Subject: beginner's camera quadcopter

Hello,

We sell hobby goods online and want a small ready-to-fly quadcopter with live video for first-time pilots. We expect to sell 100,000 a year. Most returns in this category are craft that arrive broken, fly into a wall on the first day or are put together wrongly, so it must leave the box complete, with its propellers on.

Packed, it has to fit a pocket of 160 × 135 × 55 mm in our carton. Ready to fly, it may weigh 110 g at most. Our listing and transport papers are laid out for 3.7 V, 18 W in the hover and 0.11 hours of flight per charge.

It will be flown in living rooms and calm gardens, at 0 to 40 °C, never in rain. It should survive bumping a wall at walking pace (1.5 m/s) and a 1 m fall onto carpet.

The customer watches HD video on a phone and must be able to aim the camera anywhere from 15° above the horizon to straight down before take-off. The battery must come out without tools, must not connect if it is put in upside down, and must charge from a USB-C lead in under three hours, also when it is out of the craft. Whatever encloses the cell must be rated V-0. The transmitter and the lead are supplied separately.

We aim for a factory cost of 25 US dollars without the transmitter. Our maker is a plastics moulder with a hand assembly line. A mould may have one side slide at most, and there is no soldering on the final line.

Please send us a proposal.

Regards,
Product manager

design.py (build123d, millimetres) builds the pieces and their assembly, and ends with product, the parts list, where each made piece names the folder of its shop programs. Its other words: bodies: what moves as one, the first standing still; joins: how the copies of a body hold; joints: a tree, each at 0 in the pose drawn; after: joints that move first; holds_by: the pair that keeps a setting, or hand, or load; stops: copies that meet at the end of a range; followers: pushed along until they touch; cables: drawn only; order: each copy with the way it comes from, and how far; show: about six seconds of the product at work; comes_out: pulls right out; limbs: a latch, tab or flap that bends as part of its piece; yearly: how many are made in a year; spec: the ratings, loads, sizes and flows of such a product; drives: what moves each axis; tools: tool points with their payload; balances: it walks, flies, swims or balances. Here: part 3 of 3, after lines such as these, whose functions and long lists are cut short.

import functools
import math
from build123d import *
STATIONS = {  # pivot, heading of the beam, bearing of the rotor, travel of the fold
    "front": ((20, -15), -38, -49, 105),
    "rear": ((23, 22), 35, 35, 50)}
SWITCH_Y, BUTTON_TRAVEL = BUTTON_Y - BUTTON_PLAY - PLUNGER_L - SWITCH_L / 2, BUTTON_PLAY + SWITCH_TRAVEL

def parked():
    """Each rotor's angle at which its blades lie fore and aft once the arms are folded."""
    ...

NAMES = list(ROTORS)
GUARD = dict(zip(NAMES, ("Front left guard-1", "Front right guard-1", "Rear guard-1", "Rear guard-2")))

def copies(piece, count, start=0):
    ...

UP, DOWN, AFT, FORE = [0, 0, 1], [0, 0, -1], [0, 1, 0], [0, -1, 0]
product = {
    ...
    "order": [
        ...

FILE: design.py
        {"group": "flight board", "steps": [
            {"put": ["Flight board-1"]}, {"put": ["Switch body-1", "Switch plunger-1"], "from": UP, "travel": 5},
            *[{"put": [socket], "from": UP, "travel": 6} for socket in (*copies("Motor socket", 4), "Video socket-1")],
            {"put": ["Battery header-1"], "from": DOWN, "travel": 6},
            {"put": ["Barometer ring-1"], "from": UP, "travel": 6}, {"put": ["Foam block-2"], "from": UP, "travel": 6}]},
        {"put": ["@flight board"], "from": UP, "travel": 25},
        {"put": copies("Board screw", 4), "from": UP, "travel": 12},
        {"put": copies("Motor plug", 4), "from": UP, "travel": 5},
        {"put": ["Video board-1", "Video parts-1"], "from": UP, "travel": 10},
        {"put": copies("Board screw", 3, 4), "from": UP, "travel": 10},
        {"put": ["Heat sink-1"], "from": UP, "travel": 5},
        {"put": ["Video plug-1"], "path": [[0, 3.2, 0], [0, 0, 10]]},
        {"put": ["Power button-1"], "from": UP, "travel": 10},
        {"put": ["Canopy-1"], "from": UP, "travel": 30},
        {"put": copies("Shell screw", 4), "from": DOWN, "travel": 22},
        {"put": list(GUARD.values()), "from": DOWN, "travel": 6},
        {"put": copies("Guard screw", 8), "from": DOWN, "travel": 10},
        {"group": "battery lid", "steps": [{"put": ["Battery lid-1"]}, {"put": ["Cell pad-1"], "from": DOWN, "travel": 5}]},
        {"group": "battery board", "steps": [{"put": ["Battery board-1"]}, {"put": ["Battery receptacle-1"], "from": FORE, "travel": 5}]},
        {"group": "charger", "steps": [{"put": ["Charger board-1"]}, {"put": ["USB socket-1"], "from": AFT, "travel": 5}]},
        {"group": "cell", "steps": [
            {"put": ["Cell-1"]}, {"put": ["Foam block-3"], "from": FORE, "travel": 5}, {"put": ["@battery board"], "from": FORE, "travel": 5}]},
        {"group": "battery", "steps": [
            {"put": ["Battery tub-1"]}, {"put": ["@cell"], "from": UP, "travel": 15}, {"put": ["@charger"], "from": UP, "travel": 15},
            {"put": ["@battery lid"], "from": UP, "travel": 8}]},
        {"put": ["@battery"], "from": AFT, "travel": 55},
    ],
    "show": [
        {"move": {"power button": BUTTON_TRAVEL}, "seconds": 0.3},
        {"move": {"power button": 0}, "light": True, "seconds": 0.3},
        {"move": {**{f"{name} rotor": 1440 for name in NAMES}, "camera tilt": 60}, "seconds": 1.6, "steady": True},
        {"move": {**{joint: 2700 + angle for joint, angle in parked().items()}, "camera tilt": 0}, "seconds": 1.6, "steady": True},
        {"move": {f"{name} fold": STATIONS["rear"][3] for name in NAMES[2:]}, "seconds": 0.7},
        {"move": {f"{name} fold": STATIONS["front"][3] for name in NAMES[:2]}, "seconds": 0.9},
        {"move": {f"{name} fold": 0 for name in NAMES[:2]}, "seconds": 0.7},
        {"move": {f"{name} fold": 0 for name in NAMES[2:]}, "seconds": 0.6},
    ],
    "spec": {"grams": 86, "volts": 3.7, "watts": 18, "run_hours": 0.11},
}
